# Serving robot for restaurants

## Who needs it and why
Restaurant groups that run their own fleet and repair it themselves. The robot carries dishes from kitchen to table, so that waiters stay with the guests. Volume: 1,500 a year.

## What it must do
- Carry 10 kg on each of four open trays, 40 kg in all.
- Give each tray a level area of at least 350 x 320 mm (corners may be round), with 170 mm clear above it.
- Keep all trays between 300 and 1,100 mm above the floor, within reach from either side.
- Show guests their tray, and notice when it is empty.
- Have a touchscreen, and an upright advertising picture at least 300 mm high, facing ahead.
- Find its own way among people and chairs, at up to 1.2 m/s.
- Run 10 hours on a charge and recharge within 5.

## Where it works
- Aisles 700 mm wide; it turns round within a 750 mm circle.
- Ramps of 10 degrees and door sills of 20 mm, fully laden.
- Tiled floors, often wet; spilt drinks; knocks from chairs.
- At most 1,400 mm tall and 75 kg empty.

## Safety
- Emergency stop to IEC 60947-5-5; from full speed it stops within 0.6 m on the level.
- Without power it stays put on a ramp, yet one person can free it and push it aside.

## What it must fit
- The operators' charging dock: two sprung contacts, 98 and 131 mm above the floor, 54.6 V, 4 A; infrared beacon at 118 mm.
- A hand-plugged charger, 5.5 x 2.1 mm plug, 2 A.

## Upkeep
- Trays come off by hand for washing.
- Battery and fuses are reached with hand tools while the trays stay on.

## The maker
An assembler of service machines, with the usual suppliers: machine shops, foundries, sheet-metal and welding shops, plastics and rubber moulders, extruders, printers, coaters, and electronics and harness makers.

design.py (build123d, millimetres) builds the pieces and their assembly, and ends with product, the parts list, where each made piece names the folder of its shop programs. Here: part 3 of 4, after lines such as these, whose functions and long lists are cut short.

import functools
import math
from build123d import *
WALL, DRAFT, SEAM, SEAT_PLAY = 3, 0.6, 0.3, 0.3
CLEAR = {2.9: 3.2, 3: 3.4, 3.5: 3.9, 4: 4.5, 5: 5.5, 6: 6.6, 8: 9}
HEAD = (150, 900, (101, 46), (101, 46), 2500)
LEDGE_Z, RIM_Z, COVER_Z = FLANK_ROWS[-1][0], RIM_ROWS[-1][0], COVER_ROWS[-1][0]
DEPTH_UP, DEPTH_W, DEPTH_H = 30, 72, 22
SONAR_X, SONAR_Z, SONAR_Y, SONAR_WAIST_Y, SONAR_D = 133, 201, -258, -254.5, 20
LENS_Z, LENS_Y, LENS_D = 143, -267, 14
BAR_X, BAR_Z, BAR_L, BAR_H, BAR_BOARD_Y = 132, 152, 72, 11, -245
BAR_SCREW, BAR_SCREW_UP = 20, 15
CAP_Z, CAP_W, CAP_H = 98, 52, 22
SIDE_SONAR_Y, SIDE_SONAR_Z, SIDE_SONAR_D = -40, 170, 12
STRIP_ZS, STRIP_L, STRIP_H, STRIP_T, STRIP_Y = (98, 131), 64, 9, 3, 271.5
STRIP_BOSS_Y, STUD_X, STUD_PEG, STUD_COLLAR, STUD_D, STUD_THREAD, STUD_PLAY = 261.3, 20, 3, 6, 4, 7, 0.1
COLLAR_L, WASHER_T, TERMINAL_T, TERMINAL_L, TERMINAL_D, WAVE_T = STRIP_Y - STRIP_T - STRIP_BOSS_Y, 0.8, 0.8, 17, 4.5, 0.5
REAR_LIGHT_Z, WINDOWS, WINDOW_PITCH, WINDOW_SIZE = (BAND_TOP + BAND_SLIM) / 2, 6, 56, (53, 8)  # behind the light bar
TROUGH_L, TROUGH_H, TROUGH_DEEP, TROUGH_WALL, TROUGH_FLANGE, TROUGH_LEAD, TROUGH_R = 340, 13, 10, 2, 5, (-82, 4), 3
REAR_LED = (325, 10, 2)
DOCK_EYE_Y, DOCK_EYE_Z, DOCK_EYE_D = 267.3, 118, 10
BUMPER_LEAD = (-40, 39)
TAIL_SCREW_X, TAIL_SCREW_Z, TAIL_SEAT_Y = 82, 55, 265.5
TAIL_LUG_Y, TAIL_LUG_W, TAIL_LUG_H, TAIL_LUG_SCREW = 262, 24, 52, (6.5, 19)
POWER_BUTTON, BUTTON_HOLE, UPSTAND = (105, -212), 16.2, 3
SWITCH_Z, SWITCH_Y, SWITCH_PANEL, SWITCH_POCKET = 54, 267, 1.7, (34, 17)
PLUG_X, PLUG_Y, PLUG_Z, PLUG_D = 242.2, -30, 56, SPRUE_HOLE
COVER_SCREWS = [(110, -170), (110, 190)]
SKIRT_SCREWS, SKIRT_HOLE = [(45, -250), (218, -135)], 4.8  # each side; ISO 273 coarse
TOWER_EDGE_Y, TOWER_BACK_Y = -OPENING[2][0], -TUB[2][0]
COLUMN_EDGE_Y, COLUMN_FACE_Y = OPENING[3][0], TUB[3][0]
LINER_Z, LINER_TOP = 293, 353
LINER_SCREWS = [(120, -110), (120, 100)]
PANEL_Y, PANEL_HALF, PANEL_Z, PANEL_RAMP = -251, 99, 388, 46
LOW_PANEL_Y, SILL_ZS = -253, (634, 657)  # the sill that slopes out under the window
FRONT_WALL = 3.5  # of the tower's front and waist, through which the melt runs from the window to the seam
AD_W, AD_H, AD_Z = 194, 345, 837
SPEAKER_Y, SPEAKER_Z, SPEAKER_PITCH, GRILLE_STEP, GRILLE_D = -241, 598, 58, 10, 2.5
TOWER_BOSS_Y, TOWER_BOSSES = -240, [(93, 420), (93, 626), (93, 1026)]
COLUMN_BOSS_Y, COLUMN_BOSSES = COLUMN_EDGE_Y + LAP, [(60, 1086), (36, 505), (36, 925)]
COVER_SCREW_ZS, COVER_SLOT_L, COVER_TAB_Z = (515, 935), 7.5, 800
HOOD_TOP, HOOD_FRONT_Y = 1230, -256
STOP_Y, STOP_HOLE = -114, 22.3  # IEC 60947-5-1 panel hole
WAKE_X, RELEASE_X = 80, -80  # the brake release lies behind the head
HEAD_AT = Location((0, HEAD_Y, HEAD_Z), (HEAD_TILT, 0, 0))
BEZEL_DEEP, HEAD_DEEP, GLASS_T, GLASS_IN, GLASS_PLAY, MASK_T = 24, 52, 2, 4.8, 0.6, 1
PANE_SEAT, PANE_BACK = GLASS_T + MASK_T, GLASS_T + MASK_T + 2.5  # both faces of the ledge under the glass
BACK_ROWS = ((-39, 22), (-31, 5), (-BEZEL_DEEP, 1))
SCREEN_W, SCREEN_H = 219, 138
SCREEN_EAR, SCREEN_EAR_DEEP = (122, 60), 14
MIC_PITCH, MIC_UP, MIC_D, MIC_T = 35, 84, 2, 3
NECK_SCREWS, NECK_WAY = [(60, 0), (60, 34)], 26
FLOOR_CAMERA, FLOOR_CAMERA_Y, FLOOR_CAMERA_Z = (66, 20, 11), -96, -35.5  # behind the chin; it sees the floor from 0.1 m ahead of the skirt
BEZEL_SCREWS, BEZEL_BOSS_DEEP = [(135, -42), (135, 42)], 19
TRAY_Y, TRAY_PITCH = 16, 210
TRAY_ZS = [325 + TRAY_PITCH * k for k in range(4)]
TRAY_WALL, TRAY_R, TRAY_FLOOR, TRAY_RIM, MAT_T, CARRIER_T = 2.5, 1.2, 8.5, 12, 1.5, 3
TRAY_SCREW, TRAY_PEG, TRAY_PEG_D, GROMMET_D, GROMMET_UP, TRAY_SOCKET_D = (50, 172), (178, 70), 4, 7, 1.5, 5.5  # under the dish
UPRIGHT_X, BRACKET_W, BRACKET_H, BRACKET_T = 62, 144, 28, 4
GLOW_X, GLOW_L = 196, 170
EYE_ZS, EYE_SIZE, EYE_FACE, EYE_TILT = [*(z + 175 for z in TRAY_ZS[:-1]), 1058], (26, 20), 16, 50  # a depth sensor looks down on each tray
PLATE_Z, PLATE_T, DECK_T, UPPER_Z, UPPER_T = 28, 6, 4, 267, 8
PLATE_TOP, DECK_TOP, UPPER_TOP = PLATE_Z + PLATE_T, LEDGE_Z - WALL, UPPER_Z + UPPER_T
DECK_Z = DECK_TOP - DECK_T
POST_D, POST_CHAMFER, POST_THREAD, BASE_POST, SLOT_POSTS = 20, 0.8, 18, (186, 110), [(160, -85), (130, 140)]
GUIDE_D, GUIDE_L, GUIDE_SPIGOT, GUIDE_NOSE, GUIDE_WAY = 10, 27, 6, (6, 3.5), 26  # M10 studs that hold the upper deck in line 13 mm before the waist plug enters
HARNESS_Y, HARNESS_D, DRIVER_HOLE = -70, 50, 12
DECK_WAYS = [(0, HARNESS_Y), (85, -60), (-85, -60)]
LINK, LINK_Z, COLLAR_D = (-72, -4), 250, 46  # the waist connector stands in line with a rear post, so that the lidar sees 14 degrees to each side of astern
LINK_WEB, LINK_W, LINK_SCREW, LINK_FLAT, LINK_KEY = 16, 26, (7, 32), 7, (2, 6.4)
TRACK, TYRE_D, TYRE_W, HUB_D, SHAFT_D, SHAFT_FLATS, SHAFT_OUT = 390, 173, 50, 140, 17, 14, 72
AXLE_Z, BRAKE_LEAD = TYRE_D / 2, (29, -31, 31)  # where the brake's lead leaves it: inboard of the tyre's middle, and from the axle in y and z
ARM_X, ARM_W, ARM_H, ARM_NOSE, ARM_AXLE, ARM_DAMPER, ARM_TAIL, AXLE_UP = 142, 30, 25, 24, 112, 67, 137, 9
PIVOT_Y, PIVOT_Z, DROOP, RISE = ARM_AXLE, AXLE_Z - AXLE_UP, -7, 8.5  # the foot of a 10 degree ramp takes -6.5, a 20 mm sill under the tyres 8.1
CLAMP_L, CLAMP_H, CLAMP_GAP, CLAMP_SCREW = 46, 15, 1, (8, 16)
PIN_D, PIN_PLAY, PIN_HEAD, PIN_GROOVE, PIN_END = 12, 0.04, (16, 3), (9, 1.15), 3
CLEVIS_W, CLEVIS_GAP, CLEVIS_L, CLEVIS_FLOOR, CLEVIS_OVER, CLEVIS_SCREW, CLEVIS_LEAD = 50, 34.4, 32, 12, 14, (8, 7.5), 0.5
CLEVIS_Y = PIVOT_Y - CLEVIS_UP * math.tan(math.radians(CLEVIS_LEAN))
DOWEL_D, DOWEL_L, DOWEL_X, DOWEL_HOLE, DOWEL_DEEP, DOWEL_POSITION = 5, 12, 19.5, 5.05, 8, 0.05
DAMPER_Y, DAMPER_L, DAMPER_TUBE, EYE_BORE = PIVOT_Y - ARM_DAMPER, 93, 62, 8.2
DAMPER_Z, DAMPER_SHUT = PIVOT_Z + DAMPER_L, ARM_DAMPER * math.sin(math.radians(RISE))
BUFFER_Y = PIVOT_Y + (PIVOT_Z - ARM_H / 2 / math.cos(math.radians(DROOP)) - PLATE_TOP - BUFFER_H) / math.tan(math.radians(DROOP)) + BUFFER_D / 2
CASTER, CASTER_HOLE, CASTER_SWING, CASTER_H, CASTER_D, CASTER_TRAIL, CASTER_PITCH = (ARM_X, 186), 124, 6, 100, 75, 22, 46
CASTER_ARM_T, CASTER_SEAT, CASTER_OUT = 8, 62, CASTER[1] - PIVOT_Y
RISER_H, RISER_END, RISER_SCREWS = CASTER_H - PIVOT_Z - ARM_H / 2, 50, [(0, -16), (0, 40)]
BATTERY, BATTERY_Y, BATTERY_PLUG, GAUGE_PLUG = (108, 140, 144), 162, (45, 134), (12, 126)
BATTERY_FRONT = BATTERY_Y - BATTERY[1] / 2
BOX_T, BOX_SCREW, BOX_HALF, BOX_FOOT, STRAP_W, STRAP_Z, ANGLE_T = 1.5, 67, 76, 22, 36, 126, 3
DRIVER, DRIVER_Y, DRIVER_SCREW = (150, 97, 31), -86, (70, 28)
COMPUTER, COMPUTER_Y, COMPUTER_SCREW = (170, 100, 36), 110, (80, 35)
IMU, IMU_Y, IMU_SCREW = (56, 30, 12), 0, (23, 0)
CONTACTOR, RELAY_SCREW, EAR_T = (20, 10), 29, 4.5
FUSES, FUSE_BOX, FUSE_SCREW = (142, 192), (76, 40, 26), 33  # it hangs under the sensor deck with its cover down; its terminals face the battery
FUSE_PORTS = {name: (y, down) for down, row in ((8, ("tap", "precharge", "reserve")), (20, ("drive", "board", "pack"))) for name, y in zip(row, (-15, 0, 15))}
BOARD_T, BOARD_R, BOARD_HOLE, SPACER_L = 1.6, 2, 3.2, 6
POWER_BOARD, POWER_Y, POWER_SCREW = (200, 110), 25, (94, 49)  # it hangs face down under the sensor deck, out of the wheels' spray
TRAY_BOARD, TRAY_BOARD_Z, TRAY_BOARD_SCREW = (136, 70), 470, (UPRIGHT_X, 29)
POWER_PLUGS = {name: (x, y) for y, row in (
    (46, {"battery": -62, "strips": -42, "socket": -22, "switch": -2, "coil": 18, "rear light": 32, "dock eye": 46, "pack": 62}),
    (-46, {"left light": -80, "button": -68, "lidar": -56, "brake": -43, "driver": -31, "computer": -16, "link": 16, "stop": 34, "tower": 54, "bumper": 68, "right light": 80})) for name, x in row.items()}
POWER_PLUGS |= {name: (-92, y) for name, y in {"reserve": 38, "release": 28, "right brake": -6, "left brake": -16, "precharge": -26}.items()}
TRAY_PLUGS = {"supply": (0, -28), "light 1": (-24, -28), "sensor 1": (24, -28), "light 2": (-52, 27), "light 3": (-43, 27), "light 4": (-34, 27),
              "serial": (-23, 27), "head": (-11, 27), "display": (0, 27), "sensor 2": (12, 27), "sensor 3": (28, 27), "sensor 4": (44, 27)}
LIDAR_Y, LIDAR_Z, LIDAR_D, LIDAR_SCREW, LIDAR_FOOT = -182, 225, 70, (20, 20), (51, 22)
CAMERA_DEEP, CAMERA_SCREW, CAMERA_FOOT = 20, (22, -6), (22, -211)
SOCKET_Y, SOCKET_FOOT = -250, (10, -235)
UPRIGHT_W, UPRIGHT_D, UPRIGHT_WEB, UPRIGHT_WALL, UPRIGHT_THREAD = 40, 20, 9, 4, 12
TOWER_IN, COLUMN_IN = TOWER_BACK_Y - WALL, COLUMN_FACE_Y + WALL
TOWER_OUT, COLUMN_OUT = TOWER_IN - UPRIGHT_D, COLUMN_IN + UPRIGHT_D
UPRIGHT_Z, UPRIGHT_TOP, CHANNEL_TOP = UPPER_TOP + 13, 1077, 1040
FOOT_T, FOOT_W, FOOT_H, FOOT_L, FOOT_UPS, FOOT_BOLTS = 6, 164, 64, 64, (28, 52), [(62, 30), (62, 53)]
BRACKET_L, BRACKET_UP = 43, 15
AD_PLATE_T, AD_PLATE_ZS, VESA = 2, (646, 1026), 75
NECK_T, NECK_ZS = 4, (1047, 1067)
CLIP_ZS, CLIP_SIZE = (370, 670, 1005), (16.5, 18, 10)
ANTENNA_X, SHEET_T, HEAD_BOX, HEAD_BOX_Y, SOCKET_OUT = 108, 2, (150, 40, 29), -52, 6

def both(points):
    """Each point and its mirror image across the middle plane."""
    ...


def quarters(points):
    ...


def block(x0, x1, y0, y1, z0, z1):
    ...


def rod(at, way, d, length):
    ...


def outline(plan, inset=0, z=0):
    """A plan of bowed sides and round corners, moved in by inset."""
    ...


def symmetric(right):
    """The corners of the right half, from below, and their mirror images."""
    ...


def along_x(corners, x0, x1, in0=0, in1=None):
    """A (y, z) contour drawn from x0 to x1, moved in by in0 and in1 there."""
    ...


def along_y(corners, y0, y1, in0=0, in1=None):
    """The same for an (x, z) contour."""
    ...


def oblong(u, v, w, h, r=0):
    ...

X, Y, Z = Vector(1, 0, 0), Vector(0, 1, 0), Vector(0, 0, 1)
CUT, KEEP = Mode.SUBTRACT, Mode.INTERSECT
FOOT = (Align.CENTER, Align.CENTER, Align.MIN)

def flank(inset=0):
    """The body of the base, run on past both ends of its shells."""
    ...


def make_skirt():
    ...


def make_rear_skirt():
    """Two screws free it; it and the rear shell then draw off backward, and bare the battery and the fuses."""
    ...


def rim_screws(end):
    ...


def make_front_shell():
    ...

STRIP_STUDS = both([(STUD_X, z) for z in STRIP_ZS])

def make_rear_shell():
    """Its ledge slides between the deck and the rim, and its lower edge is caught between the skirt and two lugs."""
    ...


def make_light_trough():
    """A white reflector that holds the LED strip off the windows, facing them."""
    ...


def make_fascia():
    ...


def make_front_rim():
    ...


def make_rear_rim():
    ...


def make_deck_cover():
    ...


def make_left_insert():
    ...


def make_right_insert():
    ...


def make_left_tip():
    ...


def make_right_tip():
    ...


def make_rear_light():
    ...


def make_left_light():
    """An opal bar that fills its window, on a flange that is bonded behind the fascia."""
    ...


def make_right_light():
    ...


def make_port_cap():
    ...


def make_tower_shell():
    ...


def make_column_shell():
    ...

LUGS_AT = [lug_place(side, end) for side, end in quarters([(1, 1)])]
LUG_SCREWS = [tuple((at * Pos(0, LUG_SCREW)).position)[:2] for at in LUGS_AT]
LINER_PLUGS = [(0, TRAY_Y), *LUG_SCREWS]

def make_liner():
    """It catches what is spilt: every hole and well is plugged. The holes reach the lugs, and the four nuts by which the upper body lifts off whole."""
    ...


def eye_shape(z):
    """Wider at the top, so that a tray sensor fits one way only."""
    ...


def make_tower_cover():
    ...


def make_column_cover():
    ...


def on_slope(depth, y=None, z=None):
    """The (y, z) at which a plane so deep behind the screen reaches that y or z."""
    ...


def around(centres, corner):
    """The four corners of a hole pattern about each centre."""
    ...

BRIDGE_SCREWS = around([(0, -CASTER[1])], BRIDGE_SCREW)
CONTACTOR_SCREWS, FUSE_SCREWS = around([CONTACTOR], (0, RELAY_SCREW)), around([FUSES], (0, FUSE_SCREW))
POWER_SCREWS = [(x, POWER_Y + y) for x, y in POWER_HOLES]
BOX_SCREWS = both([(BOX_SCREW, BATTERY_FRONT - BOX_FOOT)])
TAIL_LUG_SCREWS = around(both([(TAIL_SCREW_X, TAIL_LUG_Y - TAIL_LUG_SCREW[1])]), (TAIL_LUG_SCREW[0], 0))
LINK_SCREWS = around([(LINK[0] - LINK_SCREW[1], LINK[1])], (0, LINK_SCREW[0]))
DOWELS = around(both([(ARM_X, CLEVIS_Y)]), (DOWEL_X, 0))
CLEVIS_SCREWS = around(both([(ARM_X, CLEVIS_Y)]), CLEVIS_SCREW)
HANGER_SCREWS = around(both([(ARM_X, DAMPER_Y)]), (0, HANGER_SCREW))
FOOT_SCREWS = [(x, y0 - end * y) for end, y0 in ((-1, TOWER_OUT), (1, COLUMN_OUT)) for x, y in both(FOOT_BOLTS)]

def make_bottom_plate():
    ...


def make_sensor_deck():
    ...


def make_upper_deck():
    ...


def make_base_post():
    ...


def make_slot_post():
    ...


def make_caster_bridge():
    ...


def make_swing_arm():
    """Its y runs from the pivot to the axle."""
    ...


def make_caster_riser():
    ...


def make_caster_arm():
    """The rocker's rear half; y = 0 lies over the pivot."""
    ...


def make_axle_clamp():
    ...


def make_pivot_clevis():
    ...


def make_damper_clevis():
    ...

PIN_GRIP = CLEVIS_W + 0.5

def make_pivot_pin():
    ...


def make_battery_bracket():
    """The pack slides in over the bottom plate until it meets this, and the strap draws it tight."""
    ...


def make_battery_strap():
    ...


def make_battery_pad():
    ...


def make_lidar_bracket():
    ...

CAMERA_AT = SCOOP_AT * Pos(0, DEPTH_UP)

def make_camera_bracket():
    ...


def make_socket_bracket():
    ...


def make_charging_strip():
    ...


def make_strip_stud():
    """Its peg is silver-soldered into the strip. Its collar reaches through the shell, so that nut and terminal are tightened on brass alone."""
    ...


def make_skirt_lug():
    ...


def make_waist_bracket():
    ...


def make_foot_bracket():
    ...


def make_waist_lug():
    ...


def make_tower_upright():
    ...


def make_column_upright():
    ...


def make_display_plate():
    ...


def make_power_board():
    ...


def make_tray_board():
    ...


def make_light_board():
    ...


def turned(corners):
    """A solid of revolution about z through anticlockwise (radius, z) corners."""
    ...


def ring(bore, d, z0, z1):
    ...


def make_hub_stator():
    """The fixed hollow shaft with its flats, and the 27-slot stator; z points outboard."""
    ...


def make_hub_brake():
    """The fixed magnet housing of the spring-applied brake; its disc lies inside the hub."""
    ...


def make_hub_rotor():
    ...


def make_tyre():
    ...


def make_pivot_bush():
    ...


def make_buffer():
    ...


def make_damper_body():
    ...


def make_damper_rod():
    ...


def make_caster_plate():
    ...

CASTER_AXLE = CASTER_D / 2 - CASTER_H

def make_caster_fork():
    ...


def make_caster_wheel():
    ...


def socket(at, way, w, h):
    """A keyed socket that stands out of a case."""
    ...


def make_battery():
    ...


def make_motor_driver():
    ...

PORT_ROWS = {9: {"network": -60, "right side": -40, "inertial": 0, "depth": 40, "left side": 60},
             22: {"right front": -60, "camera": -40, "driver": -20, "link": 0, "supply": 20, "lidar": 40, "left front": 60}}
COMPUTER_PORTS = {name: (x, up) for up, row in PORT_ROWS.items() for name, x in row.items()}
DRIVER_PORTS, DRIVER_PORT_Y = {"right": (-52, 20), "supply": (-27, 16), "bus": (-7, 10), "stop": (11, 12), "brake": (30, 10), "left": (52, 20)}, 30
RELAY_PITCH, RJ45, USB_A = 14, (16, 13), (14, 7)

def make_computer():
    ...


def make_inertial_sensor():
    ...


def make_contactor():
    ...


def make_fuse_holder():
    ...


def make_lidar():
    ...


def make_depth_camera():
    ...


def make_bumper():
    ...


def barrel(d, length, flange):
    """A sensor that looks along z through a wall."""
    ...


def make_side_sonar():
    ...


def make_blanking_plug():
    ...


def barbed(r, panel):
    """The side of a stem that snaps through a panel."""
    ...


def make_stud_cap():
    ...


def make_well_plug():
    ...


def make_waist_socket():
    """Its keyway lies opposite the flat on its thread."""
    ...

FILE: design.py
def make_waist_plug():
    """It enters its socket as the upper deck slides down the posts' studs."""
    tip, (wide, reach) = LINK_Z - 6 - UPPER_TOP, LINK_KEY
    with BuildPart() as plug:
        add([slab(LINK_W, LINK_W, 14, 2), turned([(0, tip), (4.5, tip), (5.5, tip + 1), (5.5, -13), (8, -13), (8, 0), (0, 0)])])
        add(along_x(symmetric([(0.3, tip + 1), (wide / 2, tip + 3), (wide / 2, -13)]), -reach, 0))
        add(block(LINK_FLAT, 9, -9, 9, -13, 0), mode=CUT)
    return plug.part


def bushing(panel):
    r = HARNESS_D / 2
    return turned([(r - 2, -panel - 2), *barbed(r, panel), (r + 3, 0), (r + 3, 1.5), (r - 2, 1.5, 1)])


def make_ring_terminal():
    with BuildPart() as terminal:
        add([ring(4.3, 8, 0, TERMINAL_T), block(3, TERMINAL_L - 9, -1.8, 1.8, 0, TERMINAL_T)])
        add(rod((TERMINAL_L, 0, TERMINAL_D / 2), -X, TERMINAL_D, 10))
    return terminal.part


def make_cable_clip():
    w, d, h = CLIP_SIZE
    with BuildPart() as clip:
        with BuildSketch():
            RectangleRounded(w, d, 2)
            RectangleRounded(w - 2.4, d - 2.4, 0.8, mode=CUT)
        extrude(amount=h)
    return clip.part

def make_rear_led_strip():
    """Its back lies on the trough's floor, and its LEDs look astern."""
    length, high, thick = REAR_LED
    with BuildPart() as strip:
        add(along_y(oblong(0, REAR_LIGHT_Z, length, high), 200, 300) & flank(WALL + TROUGH_DEEP - thick))
        add(flank(WALL + TROUGH_DEEP), mode=CUT)
    return strip.part


def slab(w, d, h, r=1):
    with BuildPart() as plate:
        with BuildSketch():
            RectangleRounded(w, d, r)
        extrude(amount=h)
    return plate.part


def make_ad_display():
    """z = 0 is its VESA 75 face."""
    with BuildPart() as display:
        add([slab(150, 130, 24, 4), Pos(0, 0, 21) * slab(AD_W + 14, AD_H + 15, 12, 2)])
        add([socket((x, way * 65, 11), Y * way, 14, 7) for x, way in ((-24, 1), (-32, -1))])
        add([rod((x, y, 0), Z, 4, 8) for x, y in quarters([(VESA / 2, VESA / 2)])], mode=CUT)
    return display.part


# The touchscreen's sockets face up the head, with 45 mm for their plugs: (x, size, place of the lead in the neck's hole)
HEAD_PORTS = {"serial": (-64, (9, 6), (-10.3, 0)), "supply": (-46, (12, 8), (-6.5, 5)), "video": (-22, (15, 6), (-6.5, -5)), "network": (4, RJ45, (6.5, 5)), "speaker": (24, (8, 6), (6.5, -5)),
              "wake": (38, (6, 5), (0, 0)), "microphones": (56, USB_A, None)}
HEAD_PORT_Y, HEAD_PORT_DEEP = HEAD_BOX_Y + HEAD_BOX[1] / 2, 22


def make_touchscreen():
    with BuildPart() as screen:
        frame = PANE_BACK + 0.5
        add([Pos(0, 0, -frame) * slab(SCREEN_W, SCREEN_H, frame - GLASS_T), Pos(0, 0, -SCREEN_EAR_DEEP - 1.5) * slab(SCREEN_W + 11, SCREEN_H + 12, SCREEN_EAR_DEEP + 1.5 - frame, 2)])
        add(Pos(0, HEAD_BOX_Y, -HEAD_BOX[2]) * slab(*HEAD_BOX[:2], HEAD_BOX[2] - SCREEN_EAR_DEEP, 3))
        add([socket((x, HEAD_PORT_Y, -HEAD_PORT_DEEP), Y, *size) for x, size, _ in HEAD_PORTS.values()])
        with BuildSketch(Plane.XY.offset(-SCREEN_EAR_DEEP)):
            with GridLocations(0, 2 * SCREEN_EAR[1], 1, 2):
                RectangleRounded(2 * SCREEN_EAR[0] + 10, 12, 2)
            with Locations(*quarters([SCREEN_EAR])):
                Circle(CLEAR[3.5] / 2, mode=CUT)
        extrude(amount=-1.5)
    return screen.part


def make_cover_glass():
    with BuildPart() as glass:
        with BuildSketch():
            add(Face(outline(HEAD, GLASS_IN)))
            with Locations((0, MIC_UP)), GridLocations(MIC_PITCH, 0, 4, 1):
                Circle(MIC_D / 2, mode=CUT)
        extrude(amount=-GLASS_T)
    return glass.part


def make_tray_sensor():
    """Its flange lies behind the tower cover, and its lens looks down over the whole mat."""
    w, h = EYE_SIZE
    way = Y.rotate(Axis.X, -EYE_TILT)
    foot, along = Vector(0, 1, -h / 2), X.cross(way) * EYE_FACE
    nose_y, nose_z = (foot + along).Y, (foot + along).Z
    with BuildPart() as sensor:
        add(along_x([(-WALL, -h / 2), (foot.Y, foot.Z), (nose_y, nose_z, 2), (1, h / 2), (-WALL, h / 2)], -w, w) & along_y(eye_shape(0), -WALL, 30))
        add([along_y(eye_shape(0), -WALL - 2, -WALL, -3), along_y(eye_shape(0), -WALL - 7, -WALL, 2)])
        add(rod(foot + along / 2, -way, 8, 0.6), mode=CUT)
    return sensor.part


def make_speaker():
    reach = SPEAKER_Y - LOW_PANEL_Y - FRONT_WALL
    with BuildPart() as speaker:
        with BuildSketch():
            RectangleRounded(70, 70, 6)
            Circle(28, mode=CUT)
            with GridLocations(SPEAKER_PITCH, SPEAKER_PITCH, 2, 2):
                Circle(CLEAR[2.9] / 2, mode=CUT)
        extrude(amount=-2)
        add(turned([(0, -21), (18, -21), (18, -11), (32, -2), (34, -2), (34, reach), (32, reach), (30, 2), (10, -7), (0, -4)]))
    return speaker.part


def make_stop_button():
    return turned([(0, -22), (10, -22), (10, -12), (11, -12), (11, 0), (14.5, 0), (14.5, 3), (11, 4), (11, 8), (16, 8), (16, 23, 3), (0, 24)])


def make_wake_button():
    return turned([(0, -20), (6, -20), (6, -12), (8, -12), (8, 0), (11, 0), (10, 1.6), (7, 1.6), (6.5, 0.8), (6, 1.4), (0, 1.4)])


def make_power_switch():
    with BuildPart() as switch:
        add([block(-3.9, 3.9, -2.4, 2.4, -17.1, -11), block(-9.5, 9.5, -6.35, 6.35, -11, 0), block(-10.5, 10.5, -7.5, 7.5, 0, 2)])
        add(along_y([(-8.3, 2), (8.3, 2), (8.3, 5), (-8.3, 3)], -5, 5))
    return switch.part


def make_charge_socket():
    return turned([(0, -13), (3.25, -13), (3.25, -8), (4, -8), (4, 0), (5, 0), (5, 2), (2.9, 2), (2.9, -7), (0, -7)])


# Standard fasteners: (head diameter, head height, key size) by thread
BUTTON_HEADS = {3: (5.7, 1.65, 2), 4: (7.6, 2.2, 2.5), 5: (9.5, 2.75, 3), 6: (10.5, 3.3, 4), 8: (14, 4.4, 5)}  # ISO 7380
CAP_HEADS = {6: (10, 6, 5), 8: (13, 8, 6)}  # ISO 4762
PAN_HEADS = {2.9: (5.5, 2.4), 3.5: (6.6, 2.9)}  # tapping screws
FLANGE_D, FLANGE_T = 17.8, 1.6  # ISO 7380-2, M8: round a spigot's hole it bears on 150 mm2, 100 MPa at 15 kN


def keyed(corners, top, key, deep):
    with BuildPart() as screw:
        add(turned(corners))
        with BuildSketch(Plane.XY.offset(top)):
            RegularPolygon(key / 2, 6, major_radius=False)
        extrude(amount=-deep, mode=CUT)
    return screw.part


def shank(d, length):
    return [(0, -length), (d / 2 - 0.4, -length), (d / 2, 0.4 - length)]


@functools.cache
def button_screw(d, length):
    head, high, key = BUTTON_HEADS[d]
    return keyed([*shank(d, length), (d / 2, 0), (head / 2, 0), (head / 2, 0.15 * high), (0.4 * head, 0.65 * high), (0.25 * head, high), (0, high)], high, key, 0.6 * high)


@functools.cache
def make_flanged_screw():
    head, high, key = BUTTON_HEADS[8]
    return keyed([*shank(8, 16), (4, 0), (FLANGE_D / 2, 0), (FLANGE_D / 2, FLANGE_T, 0.5), (head / 2, FLANGE_T), (0.4 * head, 0.75 * high), (0.25 * head, high), (0, high)], high, key, 0.6 * high)


@functools.cache
def cap_screw(d, length):
    head, high, key = CAP_HEADS[d]
    return keyed([*shank(d, length), (d / 2, 0), (head / 2, 0), (head / 2, high - 0.5), (head / 2 - 0.5, high), (0, high)], high, key, 0.55 * high)


def make_dowel():
    r = DOWEL_D / 2
    return turned([(0, 0), (r - 0.5, 0), (r, 0.5), (r, DOWEL_L - 0.5), (r - 0.5, DOWEL_L), (0, DOWEL_L)])


@functools.cache
def tapping_screw(d, length):
    head, high = PAN_HEADS[d]
    with BuildPart() as screw:
        add(turned([(0, -length), (0.1 * d, -length), (d / 2, 0.8 * d - length), (d / 2, 0), (head / 2, 0), (head / 2, 0.58 * high), (0.34 * head, high), (0, high)]))
        add([block(-d / 2, d / 2, -0.4, 0.4, 0.45 * high, high), block(-0.4, 0.4, -d / 2, d / 2, 0.45 * high, high)], mode=CUT)
    return screw.part


@functools.cache
def nut(d, flats, high, collar=0):
    with BuildPart() as body:
        with BuildSketch():
            RegularPolygon(flats / 2, 6, major_radius=False)
        extrude(amount=high)
        Cylinder(0.45 * flats, high + collar, align=FOOT)
        Hole(d / 2)
    return body.part


def make_e_clip():
    with BuildPart() as clip:
        add(ring(PIN_GROOVE[0], 18.5, 0, 1.1))
        add(block(0, 10, -3.8, 3.8, 0, 2), mode=CUT)
    return clip.part


# ---------------------------------------------------------------- Places
def facing(at, way):
    """The place at a point, with its z along way."""
    return Plane(at, x_dir=Y if way.X else X, z_dir=way).location


def level(points, z, way=Z):
    return [facing((x, y, z), way) for x, y in points]


def upright(points, y, way):
    return [facing((x, y, z), way) for x, z in points]


def on_uprights(heights, y, way):
    return upright(both([(UPRIGHT_X, z) for z in heights]), y, way)


SIDES = {"left": 1, "right": -1}
CORNERS = dict(zip(("front left", "front right", "rear left", "rear right"), quarters([CASTER])))
WHEELS_AT = [Location((side * TRACK / 2, 0, AXLE_Z), (0, side * 90, 0)) for side in SIDES.values()]
TURNED, ACROSS = Rot(0, 0, 180), Rot(0, 0, 90)
ARMS_AT = [Pos(side * ARM_X, PIVOT_Y, PIVOT_Z) * TURNED for side in SIDES.values()]
CASTERS_AT = [Pos(x, y, CASTER_H) for x, y in CORNERS.values()]
TRAYS_AT = [Pos(0, TRAY_Y, z) for z in TRAY_ZS]
CLAMP_Z, POWER_Z = PIVOT_Z + ARM_H / 2 + CLAMP_GAP, DECK_Z - SPACER_L
TRAY_BOARD_Y, CLIP_X = TOWER_OUT - SPACER_L, UPRIGHT_X - (UPRIGHT_W + CLIP_SIZE[0]) / 2
SIDE_SONAR_X = 237.6
STUDS_AT = upright(STRIP_STUDS, STRIP_BOSS_Y, -Y)
STUD_STACKS = [at * Pos(0, 0, WASHER_T + TERMINAL_T * (x > 0)) for at, (x, _) in zip(STUDS_AT, STRIP_STUDS)]  # each strip's left stud takes the lead

# Screws by kind, and by what they hold. Those that go into metal have a nylon locking patch
# The axle clamps' screws are tightened crosswise to 7 N m, so that the gap stays open, and the battery strap's to 3 N m
SCREWS = {
    "Button screw M3x6": {"lidar": level(around([(0, LIDAR_Y)], LIDAR_SCREW), LIDAR_Z - SHEET_T, -Z),
                          "camera": [CAMERA_AT * at for at in level(both([CAMERA_SCREW]), -CAMERA_DEEP - BOX_T, -Z)]},
    "Button screw M3x12": {"power board": level(POWER_SCREWS, POWER_Z - BOARD_T, -Z),
                           "tray board": upright(around([(0, TRAY_BOARD_Z)], TRAY_BOARD_SCREW), TRAY_BOARD_Y - BOARD_T, -Y)},
    "Button screw M4x6": {"camera bracket": level(both([CAMERA_FOOT]), DECK_TOP + BOX_T), "lidar bracket": level(around([(0, LIDAR_Y)], LIDAR_FOOT), DECK_TOP + SHEET_T),
                          "waist bracket": level(LINK_SCREWS, DECK_TOP + SHEET_T)},
    "Button screw M4x8": {"socket bracket": level(both([SOCKET_FOOT]), PLATE_TOP + SHEET_T), "skirt": level(both(SKIRT_SCREWS), PLATE_Z - WALL, -Z),
                          "skirt lugs": level(TAIL_LUG_SCREWS, PLATE_TOP + ANGLE_T), "rear skirt": upright(both([(TAIL_SCREW_X, TAIL_SCREW_Z)]), TAIL_SEAT_Y, Y),
                          "deck cover": level(both(COVER_SCREWS), DECK_TOP + WALL), "display": upright(around([(0, AD_Z)], (VESA / 2, VESA / 2)), TOWER_OUT, Y),
                          "waist": level(LUG_SCREWS, UPPER_TOP + SHEET_T),
                          **{f"carrier {k}": [tray * at for at in level(quarters([TRAY_SCREW]), CARRIER_T)] for k, tray in enumerate(TRAYS_AT, 1)}},
    "Button screw M4x10": {"driver": level(around([(0, DRIVER_Y)], DRIVER_SCREW) + CONTACTOR_SCREWS, PLATE_TOP + EAR_T), "fuse holder": level(FUSE_SCREWS, DECK_Z - EAR_T, -Z),
                           "computer": level(around([(0, COMPUTER_Y)], COMPUTER_SCREW) + around([(0, IMU_Y)], IMU_SCREW), DECK_TOP + EAR_T),
                           "liner": level(both(LINER_SCREWS), UPPER_TOP + WALL), "head": [HEAD_AT * at for at in level(both(NECK_SCREWS), WALL - HEAD_DEEP)]},
    "Button screw M5x10": {"battery bracket": level(BOX_SCREWS, PLATE_TOP + ANGLE_T), "battery": upright(both([(BOX_SCREW, STRAP_Z)]), BATTERY_FRONT + BOX_T, Y)},
    "Button screw M5x12": {"damper clevises": level(HANGER_SCREWS, DECK_TOP),
                           "display plate": on_uprights(AD_PLATE_ZS, TOWER_OUT - AD_PLATE_T, -Y), "head bracket": on_uprights(NECK_ZS, TOWER_OUT - NECK_T, -Y),
                           "tower cover": on_uprights(COVER_SCREW_ZS, TOWER_BACK_Y, Y), "column cover": on_uprights(COVER_SCREW_ZS, COLUMN_FACE_Y, -Y),
                           "front brackets": on_uprights([z + BRACKET_UP for z in TRAY_ZS], TOWER_IN + BRACKET_T, Y),
                           "rear brackets": on_uprights([z + BRACKET_UP for z in TRAY_ZS], COLUMN_IN - BRACKET_T, -Y)},
    "Button screw M5x16": {"tower foot": on_uprights([UPPER_TOP + z for z in FOOT_UPS], TOWER_OUT - FOOT_T, -Y),
                           "column foot": on_uprights([UPPER_TOP + z for z in FOOT_UPS], COLUMN_OUT + FOOT_T, Y)},
    "Button screw M6x10": {f"{name} caster": level(around([at], (CASTER_PITCH / 2,) * 2), CASTER_H - 3, -Z) for name, at in CORNERS.items()},
    "Button screw M6x14": {"feet": level(FOOT_SCREWS, UPPER_TOP + FOOT_T), "bridge": level(BRIDGE_SCREWS, PLATE_Z, -Z)},
    "Button screw M6x16": {"pivot clevises": level(CLEVIS_SCREWS, PLATE_Z, -Z)},
    "Flanged screw M8x16": {"plate": level(quarters([BASE_POST]), PLATE_Z, -Z), "deck": level(quarters([BASE_POST]), DECK_TOP), "slot posts": level(both(SLOT_POSTS), DECK_Z, -Z)},
    "Cap screw M6x25": {f"{name} clamp": level(around([(side * ARM_X, 0)], CLAMP_SCREW), CLAMP_Z + CLAMP_H) for name, side in SIDES.items()},
    "Cap screw M8x30": {f"{name} caster arm": level([(side * ARM_X, PIVOT_Y - y) for _, y in RISER_SCREWS], CASTER_H + CASTER_ARM_T) for name, side in SIDES.items()},
    "Cap screw M8x40": {f"{name} {eye} eye": [facing((side * (ARM_X + ARM_W / 2), DAMPER_Y, z), X * side)] for name, side in SIDES.items() for eye, z in (("lower", PIVOT_Z), ("upper", DAMPER_Z))},
    "Tapping screw": {"light boards": upright(around(both([(BAR_X, BAR_Z + BAR_SCREW_UP)]), (BAR_SCREW, 0)), BAR_BOARD_Y + BOARD_T, Y),
                      "touchscreen": [HEAD_AT * at for at in level(quarters([SCREEN_EAR]), -SCREEN_EAR_DEEP - 1.5, -Z)]},
    "Small tapping screw": {"tower shell": upright(both(TOWER_BOSSES), TOWER_BOSS_Y + WALL, Y), "speaker": upright(around([(0, SPEAKER_Z)], (SPEAKER_PITCH / 2,) * 2), SPEAKER_Y + 2, Y)},
    "Long tapping screw": {"column shell": upright(both(COLUMN_BOSSES), COLUMN_BOSS_Y - WALL, -Y),
                           "bezel": [HEAD_AT * at for at in level(both(BEZEL_SCREWS), -BEZEL_BOSS_DEEP - WALL, -Z)]},
    "Rim screw": {"rims": level(rim_screws(-1) + rim_screws(1), DECK_Z, -Z)},
}


def seats(kind):
    return [at for places in SCREWS[kind].values() for at in places]


def screws(label, travel=45):
    """The step of assembly that drives the screws of one label."""
    for kind, groups in SCREWS.items():
        if label in groups:
            labels = [name for name, places in groups.items() for _ in places]
            return put([f"{kind}-{k}" for k, name in enumerate(labels, 1) if name == label], Plane(groups[label][0]).z_dir, travel)


def put(names, way=None, travel=60):
    step = {"put": [names] if isinstance(names, str) else names}
    return step if way is None else {**step, "from": [round(v, 5) for v in way], "travel": travel}


def group(name, steps, way, travel):
    """Built aside, then brought in along one way, or along a path if way is a list of moves."""
    return [{"group": name, "steps": steps}, {"put": [f"@{name}"], "path": way} if isinstance(way, list) else put(f"@{name}", way, travel)]


def some(piece, *numbers):
    return [f"{piece}-{k}" for k in numbers]


def pair(piece, k):
    return some(piece, 2 * k - 1, 2 * k)


def cable(d, corners, finish="black rubber", last="chassis"):
    """A cable through corners that are rounded to three and a half diameters; its far end may ride on another body."""
    points = [Vector(c) for c in corners]
    ways = [(b - a).normalized() for a, b in zip(points, points[1:])]
    stations = [(points[0], ways[0])]
    for p, a, b in zip(points[1:], ways, ways[1:]):
        back = 3.5 * d * math.tan(math.radians(a.get_angle(b)) / 2)
        stations += [(p - a * back, a), (p + b * back, b)]
    stations.append((points[-1], ways[-1]))
    bodies = ["chassis"] * (len(stations) - 2) + [last] * 2
    return {"d": d, "finish": finish, "through": [[body, [round(v, 2) for v in p], [round(v, 3) for v in way]] for body, (p, way) in zip(bodies, stations)]}


def from_power(plug, z):
    x, y = POWER_PLUGS[plug]
    return [(-x, POWER_Y + y, POWER_Z - BOARD_T), (-x, POWER_Y + y, z)]


def to_driver(port, z):
    at = (DRIVER_PORTS[port][0], DRIVER_Y + DRIVER_PORT_Y)
    return [(*at, z), (*at, PLATE_TOP + DRIVER[2] + SOCKET_OUT)]


def from_computer(port, y=0):
    x, up = COMPUTER_PORTS[port]
    return [(x, COMPUTER_Y - COMPUTER[1] / 2 - SOCKET_OUT, DECK_TOP + up), (x, y, DECK_TOP + up)]


def base_cables():
    """Battery, drives, charging and lights."""
    red, orange, beside = "red rubber", "orange rubber", BATTERY_FRONT - 5
    pack_x, pack_y, pack_z = BATTERY[0] / 2 + SOCKET_OUT, BATTERY_Y + BATTERY_PLUG[0], PLATE_TOP + BATTERY_PLUG[1]
    gauge_y, gauge_z = BATTERY_Y + GAUGE_PLUG[0], PLATE_TOP + GAUGE_PLUG[1]
    bond = (SLOT_POSTS[1][0] - FLANGE_D / 2, SLOT_POSTS[1][1], DECK_Z - 1.3)  # the frame is tied to ground under a post's screw
    output, lug_y = (CONTACTOR[0], CONTACTOR[1] - RELAY_PITCH), STRIP_BOSS_Y - WASHER_T - TERMINAL_D / 2

    def from_fuse(port, lane, ahead):
        """Toward the battery, then forward beside it."""
        y, z = FUSES[1] + FUSE_PORTS[port][0], DECK_Z - FUSE_PORTS[port][1]
        return [(FUSES[0] - FUSE_BOX[1] / 2 - SOCKET_OUT, y, z), (lane, y, z), (lane, ahead, z)]

    def to_contactor(port, z):
        at = (CONTACTOR[0], CONTACTOR[1] + port * RELAY_PITCH)
        return [(*at, z), (*at, PLATE_TOP + 36 + SOCKET_OUT)]

    def astern(plug, lane, z, y):
        """Round the battery to the rear wall."""
        return [*from_power(plug, z), (lane, beside, z), (lane, y, z)]

    runs = [
        cable(7, [(pack_x, pack_y, pack_z), from_fuse("pack", 0, 0)[0]], red),
        cable(7, [*from_fuse("drive", 91, 130), (91, 70, 108), *to_contactor(1, 108)], red),
        cable(7, [*to_contactor(-1, 104)[::-1], *to_driver("supply", 104)], red),
        cable(4, [*from_fuse("board", 78, 165), (78, 125, 154), *from_power("battery", 154)[::-1]], red),
        cable(4, [*from_fuse("tap", 102, 125), (102, 60, 96), (60, output[1], PLATE_TOP + 39), (output[0] + 4.5, output[1], PLATE_TOP + 39)], red),
        cable(2.5, [*from_fuse("precharge", 97.5, 108), (100, 86, 162), (100, 16, 162), *from_power("precharge", 162)[::-1]], red),
        cable(2.5, [*from_fuse("reserve", 92, 108), (92, 86, 164), *from_power("reserve", 164)[::-1]], red),
        cable(2.5, [*from_power("battery", 168), (72, 112, 174.6), (110, bond[1], 174.6), bond], "green rubber"),
        cable(3, [*from_power("pack", gauge_z), (-40, beside, gauge_z), (pack_x + 12, beside, gauge_z), (pack_x + 12, gauge_y, gauge_z), (pack_x, gauge_y, gauge_z)], "blue rubber"),
        cable(3, [*from_power("coil", 125), *to_contactor(0, 125)]),
        cable(3, [*from_power("driver", 112), *to_driver("stop", 112)], "yellow rubber"),
        cable(3, [*from_power("brake", 104), *to_driver("brake", 104)], orange),
        cable(3, [*astern("switch", -88, 156, 239), (-88, 239, SWITCH_Z), (0, 239, SWITCH_Z), (0, SWITCH_Y - 17.1, SWITCH_Z)]),
        cable(4, [*from_power("socket", 136), (30, -150, 136), (0, -190, CAP_Z), (0, SOCKET_Y + 13, CAP_Z)], red),
        cable(3, [*astern("rear light", TROUGH_LEAD[0], 162, 200), (TROUGH_LEAD[0], 225, REAR_LIGHT_Z), (TROUGH_LEAD[0], 248.4, REAR_LIGHT_Z)]),
        cable(2.5, [*astern("dock eye", -76, 151, 244), (-76, 244, DOCK_EYE_Z), (0, 244, DOCK_EYE_Z), (0, STRIP_BOSS_Y - 7, DOCK_EYE_Z)]),
        cable(2.5, [*from_power("bumper", 118), (-68, -110, 118), (BUMPER_LEAD[0], -150, 118), (BUMPER_LEAD[0], -242, BUMPER_LEAD[1]), (BUMPER_LEAD[0], -268.3, BUMPER_LEAD[1])]),
        *[cable(2.5, [*astern("strips", lane, 150, 244), (lane, 244, z), (56, lug_y, z), (STUD_X + TERMINAL_L, lug_y, z)], red) for lane, z in zip((84, 80), STRIP_ZS)],
    ]
    for name, side in SIDES.items():
        loop_x, bar_z, brake_y, brake_z = side * 100, BAR_Z + BAR_SCREW_UP, BRAKE_LEAD[1], AXLE_Z + BRAKE_LEAD[2]
        runs += [cable(6, [*to_driver(name, 130)[::-1], (loop_x, DRIVER_Y + DRIVER_PORT_Y, 130), (loop_x, 0, 130), (loop_x, 0, AXLE_Z), (side * (TRACK / 2 - SHAFT_OUT + 4), 0, AXLE_Z)], last=f"{name} arm"),
                 cable(3, [*from_power(f"{name} brake", 143), (side * 112, 6, 143), (side * 112, brake_y, 143), (side * 135, brake_y, brake_z), (side * (TRACK / 2 - BRAKE_LEAD[0]), brake_y, brake_z)], orange, f"{name} arm"),
                 cable(3, [*from_power(f"{name} light", 144), (side * 80, -150, 144), (side * BAR_X, -205, bar_z), (side * BAR_X, BAR_BOARD_Y + BOARD_T, bar_z)])]
    return runs


def sensor_cables():
    """What lies on the sensor deck."""
    blue, lidar_y, lidar_z, button_z, link_z = "blue rubber", LIDAR_Y + LIDAR_D / 2 + 5.5, LIDAR_Z + 5.5, COVER_Z - 17, LINK_Z - 14
    low, high = (DECK_TOP + up for up in PORT_ROWS)
    eye = (CAMERA_AT * Pos(DEPTH_W / 2 + 5.7, 0, -13)).position

    def through_deck(plug, x, y, under, over):
        return [*from_power(plug, under), (x, y, under), (x, y, over)]

    def to_link(x, y, z):
        return [(LINK[0] + x, LINK[1] + y, z), (LINK[0] + x, LINK[1] + y, link_z)]

    runs = [
        cable(4, [*through_deck("computer", 12, HARNESS_Y, 160, high), *from_computer("supply")[::-1]], "red rubber"),
        cable(3, [*through_deck("link", -2, HARNESS_Y + 8, 164, high), *from_computer("link")[::-1]], blue),
        cable(3, [*from_computer("driver"), (-14, HARNESS_Y - 8, high), (-14, HARNESS_Y - 8, 150), *to_driver("bus", 110)], blue),
        cable(2, from_computer("inertial", IMU_Y + IMU[1] / 2 + SOCKET_OUT)),
        cable(3, [*from_computer("lidar"), (34, -70, high), (-3, -115, lidar_z), (-3, lidar_y, lidar_z)], blue),
        cable(3, [*through_deck("lidar", 72, -52, 165, lidar_z), (3, -120, lidar_z), (3, lidar_y, lidar_z)]),
        cable(2, [*through_deck("button", 88, -52, 168, button_z), (92, -186, button_z), (POWER_BUTTON[0], -196, button_z), (POWER_BUTTON[0], POWER_BUTTON[1] + 6, button_z)]),
        cable(3, [*from_computer("depth", -100), (72, -140, 206), (72, -224, 206), (72, eye.Y, eye.Z), tuple(eye)], blue),
        cable(3, [*from_computer("camera", -24), (-72, -68, high), (-72, -68, 165), (0, -200, LENS_Z), (0, LENS_Y + 12.2, LENS_Z)], blue),
        cable(5, [*through_deck("tower", -84, -52, 152, 212), *to_link(-3, 0, 212)], "red rubber"),
        cable(3, [*through_deck("stop", -74, -48, 164, 220), *to_link(2, -4, 220)], "yellow rubber"),
        cable(2, [*from_power("release", 158), (-97, 40, 158), (-97, -56, 158), (-97, -56, 226), *to_link(-3, -5, 226)], "orange rubber"),
        cable(5, [*from_computer("network", 30), *to_link(3, 3, low)], blue),
    ]
    for name, side in SIDES.items():
        x, wall_x = side * SONAR_X, side * (SIDE_SONAR_X - 9)
        runs += [cable(2.5, [*from_computer(f"{name} front", 30), (side * 52, 10, high), (side * 52, -95, high), (x, -140, high), (x, -200, SONAR_Z), (x, SONAR_WAIST_Y + 18, SONAR_Z)]),
                 cable(2.5, [*from_computer(f"{name} side", -36), (side * 98, -70, low), (side * 98, -70, SIDE_SONAR_Z), (wall_x, -70, SIDE_SONAR_Z), (wall_x, SIDE_SONAR_Y - SIDE_SONAR_D / 2, SIDE_SONAR_Z)])]
    return runs

def tower_cables():
    """From the waist plug, under the liner and up between the uprights."""
    blue, front, back, under = "blue rubber", TOWER_OUT + 6, TOWER_IN - 7, UPPER_TOP + FOOT_T + 4.5
    display_y, button_z, port_y = TOWER_OUT - AD_PLATE_T - 11, HOOD_TOP - 17, HEAD_PORT_Y + SOCKET_OUT

    def riser(port, lane, lane_y):
        x, y = LINK[0] + 8 * port, LINK[1] - LINK_W / 2
        return [(x, y, under), (x, y - 30, under), (lane, -130, under), (lane, lane_y, under)]

    def from_board(plug, lane, lane_y, z, out=16):
        x, up = TRAY_PLUGS[plug]
        face = TRAY_BOARD_Y - BOARD_T
        return [(x, face, TRAY_BOARD_Z + up), (x, face - out, TRAY_BOARD_Z + up), (x, face - out, z), (lane, lane_y, z)]

    def in_head(corners):
        return [tuple((HEAD_AT * Pos(p)).position) for p in corners]

    def into_head(port):
        x, _, (a, b) = HEAD_PORTS[port]
        return in_head([(a, NECK_WAY + b, -82), (a, NECK_WAY + b, -HEAD_PORT_DEEP), (x, port_y + 18, -HEAD_PORT_DEEP), (x, port_y, -HEAD_PORT_DEEP)])

    def to_head(lane, lane_y, port):
        return [(lane, *on_slope(82, y=lane_y)), *into_head(port)]

    runs = [
        cable(3, [*riser(-1, -30, back), (-30, *on_slope(90, y=back)), (-22, *on_slope(78, z=button_z)), (-4, STOP_Y - 9.2, button_z)], "yellow rubber"),
        cable(5, [*riser(0, 9, front), *from_board("supply", 9, front, 402, 24)[::-1]], "red rubber"),
        cable(5, [*riser(1, 35, back), *to_head(35, back, "network")], blue),
        cable(2, [*riser(-1.4, -39.5, -199.5), (-39.5, *on_slope(84, y=-199.5)), (-60, *on_slope(78, z=button_z)), (RELEASE_X, STOP_Y - 20, button_z), (RELEASE_X, STOP_Y - 6, button_z)], "orange rubber"),
        cable(4, [*from_board("display", -32, front, 570, 20), (-32, front, 690), (-32, display_y, 730), (-32, display_y, AD_Z - 71)], "red rubber"),
        cable(4, [*from_board("head", -36, back, 540, 20), *to_head(-36, back, "supply")], "red rubber"),
        cable(3, [*from_board("serial", -37, -204, 530, 20), *to_head(-37, -204, "serial")], blue),
        cable(5, [(-24, display_y, AD_Z + 71), (-24, display_y, 930), (-30, front, 985), *to_head(-30, front, "video")]),
        cable(2.5, [(18, SPEAKER_Y + 17, SPEAKER_Z), (30, SPEAKER_Y + 17, SPEAKER_Z), (30, front, SPEAKER_Z + 17), *to_head(30, front, "speaker")]),
        cable(2, [(WAKE_X, STOP_Y - 6, button_z), (WAKE_X, *on_slope(78, z=button_z)), *into_head("wake")]),
    ]
    mic_x, box_x, camera_x, camera_z = HEAD_PORTS["microphones"][0], HEAD_BOX[0] / 2, FLOOR_CAMERA[0] / 2 + SOCKET_OUT, FLOOR_CAMERA_Z + FLOOR_CAMERA[2] / 2 + 2
    camera_y = FLOOR_CAMERA_Y + FLOOR_CAMERA[1] - 6
    runs += [cable(2, in_head([(mic_x, MIC_UP, -PANE_BACK - MIC_T), (mic_x, MIC_UP, -HEAD_PORT_DEEP), (mic_x, port_y, -HEAD_PORT_DEEP)])),
             cable(2.5, in_head([(camera_x, camera_y, camera_z), (box_x + 12, camera_y, -HEAD_PORT_DEEP), (box_x + 12, HEAD_BOX_Y - 8, -HEAD_PORT_DEEP), (box_x, HEAD_BOX_Y - 8, -HEAD_PORT_DEEP)]), blue)]
    for side in (1, -1):
        y = HEAD_BOX_Y + 10
        runs.append(cable(1.2, in_head([(side * ANTENNA_X, -20, BACK_ROWS[0][0] + WALL + 1), (side * ANTENNA_X, -20, -20), (side * 90, y, -20), (side * box_x, y, -20)])))
    for k, (z, eye_z) in enumerate(zip(TRAY_ZS, EYE_ZS), 1):
        turn_z, flat_z, lane, socket_z, socket_y = (414 if k == 1 else 508 + 4 * k), z + CARRIER_T + 1.4, 11 + 3 * k, z + BRACKET_UP, TOWER_IN + BRACKET_T + 3
        eye_x = 2.5 * k - 6
        runs += [cable(2, [*from_board(f"sensor {k}", eye_x, TOWER_OUT + 3, turn_z), (eye_x, TOWER_OUT + 3, eye_z), (eye_x, TOWER_BACK_Y - WALL - 7, eye_z)]),
                 cable(2, [*from_board(f"light {k}", lane, front, turn_z + 2), (lane, front, socket_z), (0, front, socket_z), (0, TOWER_IN - 2, socket_z)])]
        for side in (1, -1):
            runs.append(cable(2, [(side * 1.2, socket_y, socket_z), (side * 1.2, socket_y + 6, socket_z), (side * 30, socket_y + 11, flat_z), (side * 30, TRAY_Y - 150, flat_z),
                                  (side * 165, TRAY_Y - 150, flat_z), (side * GLOW_X, TRAY_Y - 105, flat_z), (side * GLOW_X, TRAY_Y - GLOW_L / 2, flat_z)]))
    return runs


if __name__ == "__main__":
    assembly = Compound(children=[
        Pos(0, 0, PLATE_Z) * make_bottom_plate(),  # Bottom plate-1
        Pos(0, 0, DECK_Z) * make_sensor_deck(),  # Sensor deck-1
        Pos(0, 0, UPPER_Z) * make_upper_deck(),  # Upper deck-1
        *[at * make_base_post() for at in level(quarters([BASE_POST]), PLATE_TOP)],  # Base post
        *[at * make_slot_post() for at in level(both(SLOT_POSTS), DECK_TOP)],  # Slot post
        *[at * ring(10.5, 20, 0, 2) for at in level(both(SLOT_POSTS), UPPER_TOP)],  # Washer M10
        *[at * nut(GUIDE_D, 16, 8.4, 3) for at in level(both(SLOT_POSTS), UPPER_TOP + 2)],  # Lock nut M10
        *[at * make_stud_cap() for at in level(both(SLOT_POSTS), LINER_Z)],  # Stud cap
        Pos(0, -CASTER[1], PLATE_TOP) * ACROSS * make_caster_bridge(),  # Caster bridge-1
        *[at * make_caster_plate() for at in CASTERS_AT],  # Caster plate
        *[at * make_caster_fork() for at in CASTERS_AT],  # Caster fork
        *[at * Location((0, CASTER_TRAIL, CASTER_AXLE), (0, 90, 0)) * make_caster_wheel() for at in CASTERS_AT],  # Caster wheel
        *[at * make_swing_arm() for at in ARMS_AT],  # Swing arm
        *[at * Pos(0, 0, ARM_H / 2) * make_caster_riser() for at in ARMS_AT],  # Caster riser
        *[at * Pos(0, 0, ARM_H / 2 + RISER_H) * make_caster_arm() for at in ARMS_AT],  # Caster arm
        *[at * make_dowel() for at in level(DOWELS, PLATE_Z)],  # Dowel
        *[at * facing((side * ARM_W / 2, 0, 0), X * side) * make_pivot_bush() for at in ARMS_AT for side in (1, -1)],  # Pivot bush
        *[at * make_pivot_clevis() for at in level(both([(ARM_X, CLEVIS_Y)]), PLATE_TOP)],  # Pivot clevis
        *[facing((side * (ARM_X + CLEVIS_W / 2), PIVOT_Y, PIVOT_Z), X * -side) * make_pivot_pin() for side in SIDES.values()],  # Pivot pin
        *[facing((side * (ARM_X + CLEVIS_W / 2 - PIN_GRIP), PIVOT_Y, PIVOT_Z), X * -side) * make_e_clip() for side in SIDES.values()],  # E-clip
        *[at * make_axle_clamp() for at in level(both([(ARM_X, 0)]), CLAMP_Z)],  # Axle clamp
        *[at * make_buffer() for at in level(both([(ARM_X, BUFFER_Y)]), PLATE_TOP)],  # Droop buffer
        *[at * make_damper_clevis() for at in level(both([(ARM_X, DAMPER_Y)]), DECK_Z, -Z)],  # Damper clevis
        *[at * make_damper_body() for at in level(both([(ARM_X, DAMPER_Y)]), DAMPER_Z)],  # Damper body
        *[at * make_damper_rod() for at in level(both([(ARM_X, DAMPER_Y)]), PIVOT_Z)],  # Damper rod
        *[facing((side * (ARM_X - ARM_W / 2), DAMPER_Y, z), X * -side) * nut(8, 13, 6.8, 2.4) for side in SIDES.values() for z in (PIVOT_Z, DAMPER_Z)],  # Lock nut M8
        *[at * make_hub_stator() for at in WHEELS_AT],  # Hub stator
        *[at * make_hub_brake() for at in WHEELS_AT],  # Hub brake
        *[at * make_hub_rotor() for at in WHEELS_AT],  # Hub rotor
        *[at * Pos(0, 0, z) * ring(SHAFT_D, 22.8, 0, 10) for at in WHEELS_AT for z in (-22, 12)],  # Hub bearing inner ring
        *[at * Pos(0, 0, z) * ring(23, 35, 0, 10) for at in WHEELS_AT for z in (-22, 12)],  # Hub bearing outer ring
        *[at * make_tyre() for at in WHEELS_AT],  # Tyre
        Pos(0, BATTERY_FRONT, PLATE_TOP) * TURNED * make_battery_bracket(),  # Battery bracket-1
        Pos(0, BATTERY_Y, PLATE_TOP) * make_battery(),  # Battery-1
        facing((0, BATTERY_FRONT + BATTERY[1], STRAP_Z), Y) * make_battery_pad(),  # Battery pad-1
        facing((0, BATTERY_FRONT, STRAP_Z), Y) * ACROSS * make_battery_strap(),  # Battery strap-1
        Pos(0, DRIVER_Y, PLATE_TOP) * make_motor_driver(),  # Motor driver-1
        Pos(*CONTACTOR, PLATE_TOP) * ACROSS * make_contactor(),  # Contactor-1
        facing((*FUSES, DECK_Z), -Z) * ACROSS * make_fuse_holder(),  # Fuse holder-1
        Location((0, POWER_Y, POWER_Z), (0, 180, 0)) * make_power_board(),  # Power board-1
        *[at * ring(3.2, 6, 0, SPACER_L) for at in level(POWER_SCREWS, POWER_Z)],  # Spacer
        *[at * ring(3.2, 6, 0, SPACER_L) for at in upright(around([(0, TRAY_BOARD_Z)], TRAY_BOARD_SCREW), TOWER_OUT, -Y)],  # Spacer
        Pos(0, SOCKET_Y, PLATE_TOP) * make_socket_bracket(),  # Socket bracket-1
        facing((0, SOCKET_Y, CAP_Z), -Y) * make_charge_socket(),  # Charge socket-1
        facing((0, SOCKET_Y + SHEET_T, CAP_Z), Y) * nut(8, 13, 4),  # Socket nut-1
        Pos(0, COMPUTER_Y, DECK_TOP) * make_computer(),  # Navigation computer-1
        Pos(0, IMU_Y, DECK_TOP) * make_inertial_sensor(),  # Inertial sensor-1
        Pos(0, LIDAR_Y, DECK_TOP) * ACROSS * make_lidar_bracket(),  # Lidar bracket-1
        Pos(0, LIDAR_Y, LIDAR_Z) * make_lidar(),  # Lidar-1
        Location() * make_camera_bracket(),  # Camera bracket-1
        CAMERA_AT * make_depth_camera(),  # Depth camera-1
        Location() * make_skirt(),  # Skirt-1
        Location() * make_bumper(),  # Bumper strip-1
        Location() * make_rear_skirt(),  # Rear skirt-1
        *[at * TURNED * make_skirt_lug() for at in level(both([(TAIL_SCREW_X, TAIL_LUG_Y)]), PLATE_TOP)],  # Skirt lug
        *[facing((side * PLUG_X, PLUG_Y, PLUG_Z), X * side) * make_blanking_plug() for side in SIDES.values()],  # Blanking plug
        *[at * make_blanking_plug() for at in level([(0, 0)], COVER_Z) + level(LINER_PLUGS, LINER_Z)],  # Blanking plug
        *[at * bushing(DECK_T) for at in level(DECK_WAYS, DECK_TOP)],  # Cable bushing
        *[at * make_well_plug() for at in level(both(LINER_SCREWS), LINER_Z)],  # Well plug
        Pos(*LINK, DECK_TOP) * Rot(0, 0, -90) * make_waist_bracket(),  # Waist bracket-1
        Pos(*LINK, LINK_Z) * make_waist_socket(),  # Waist socket-1
        Pos(*LINK, UPPER_TOP) * make_waist_plug(),  # Waist plug-1
        Pos(*POWER_BUTTON, COVER_Z) * make_wake_button(),  # Power button-1
        *[facing(at, -Z) * nut(16, 19, 3) for at in ((*LINK, LINK_Z - SHEET_T), (*LINK, UPPER_Z), (*POWER_BUTTON, COVER_Z - WALL))],  # Panel nut
        facing((0, SWITCH_Y, SWITCH_Z), Y) * make_power_switch(),  # Power switch-1
        Location() * make_front_shell(),  # Front shell-1
        Location() * make_rear_shell(),  # Rear shell-1
        Location() * make_port_cap(),  # Port cap-1
        Location() * make_left_insert(),  # Left insert-1
        Location() * make_right_insert(),  # Right insert-1
        Location() * make_left_tip(),  # Left tip-1
        Location() * make_right_tip(),  # Right tip-1
        *[facing((side * SIDE_SONAR_X, SIDE_SONAR_Y, SIDE_SONAR_Z), X * side) * make_side_sonar() for side in SIDES.values()],  # Side sonar
        Location() * make_rear_light(),  # Rear light-1
        Location() * make_light_trough(),  # Light trough-1
        Location() * make_rear_led_strip(),  # Rear LED strip-1
        *[facing((0, STRIP_Y - STRIP_T, z), Y) * make_charging_strip() for z in STRIP_ZS],  # Charging strip
        *[at * Pos(0, 0, -COLLAR_L) * make_strip_stud() for at in STUDS_AT],  # Strip stud
        *[at * ring(4.3, 9, 0, WASHER_T) for at in STUDS_AT],  # Washer M4
        *[at * Pos(0, 0, WASHER_T) * make_ring_terminal() for at in STUDS_AT[::2]],  # Ring terminal
        *[at * ring(4.3, 9, 0, WAVE_T) for at in STUD_STACKS],  # Wave washer M4
        *[at * Pos(0, 0, WAVE_T) * nut(STUD_D, 7, 3.2) for at in STUD_STACKS],  # Nut M4
        facing((0, DOCK_EYE_Y, DOCK_EYE_Z), Y) * barrel(DOCK_EYE_D, DOCK_EYE_Y - STRIP_BOSS_Y, 2),  # Dock receiver-1
        Location() * make_fascia(),  # Fascia-1
        Location() * make_left_light(),  # Left light-1
        Location() * make_right_light(),  # Right light-1
        *[at * make_light_board() for at in upright(both([(BAR_X, BAR_Z)]), BAR_BOARD_Y + BOARD_T, -Y)],  # Light board
        *[at * barrel(SONAR_D, SONAR_WAIST_Y + 11 - SONAR_Y, 3) for at in upright(both([(SONAR_X, SONAR_Z)]), SONAR_Y, -Y)],  # Front sonar
        facing((0, LENS_Y, LENS_Z), -Y) * barrel(LENS_D, 5.2, 3),  # Front camera-1
        Location() * make_front_rim(),  # Front rim-1
        Location() * make_rear_rim(),  # Rear rim-1
        Location() * make_deck_cover(),  # Deck cover-1
        Pos(0, TOWER_OUT, UPPER_TOP) * make_foot_bracket(),  # Foot bracket-1
        Pos(0, COLUMN_OUT, UPPER_TOP) * TURNED * make_foot_bracket(),  # Foot bracket-2
        *[at * make_tower_upright() for at in level(both([(UPRIGHT_X, TOWER_OUT)]), UPRIGHT_Z)],  # Tower upright
        *[at * make_cable_clip() for z in CLIP_ZS for at in level(both([(CLIP_X, TOWER_OUT + UPRIGHT_D / 2)]), z)],  # Cable clip
        Pos(0, COLUMN_OUT, UPRIGHT_Z) * TURNED * make_column_upright(),  # Column upright-1
        facing((0, TRAY_BOARD_Y, TRAY_BOARD_Z), -Y) * make_tray_board(),  # Tray board-1
        facing((0, TOWER_OUT, AD_Z), -Y) * make_display_plate(),  # Display plate-1
        facing((0, TOWER_OUT - AD_PLATE_T, AD_Z), -Y) * make_ad_display(),  # Advertising display-1
        facing((0, PANEL_Y + FRONT_WALL, AD_Z), Y) * slab(AD_W + 12, AD_H + 12, 2, 3),  # Advertising glass-1
        facing((0, SPEAKER_Y, SPEAKER_Z), -Y) * make_speaker(),  # Speaker-1
        Location() * make_liner(),  # Liner-1
        Location() * make_tower_cover(),  # Tower cover-1
        Location() * make_column_cover(),  # Column cover-1
        Location() * make_tower_shell(),  # Tower shell-1
        Location() * make_column_shell(),  # Column shell-1
        *[at * make_waist_lug() for at in LUGS_AT],  # Waist lug
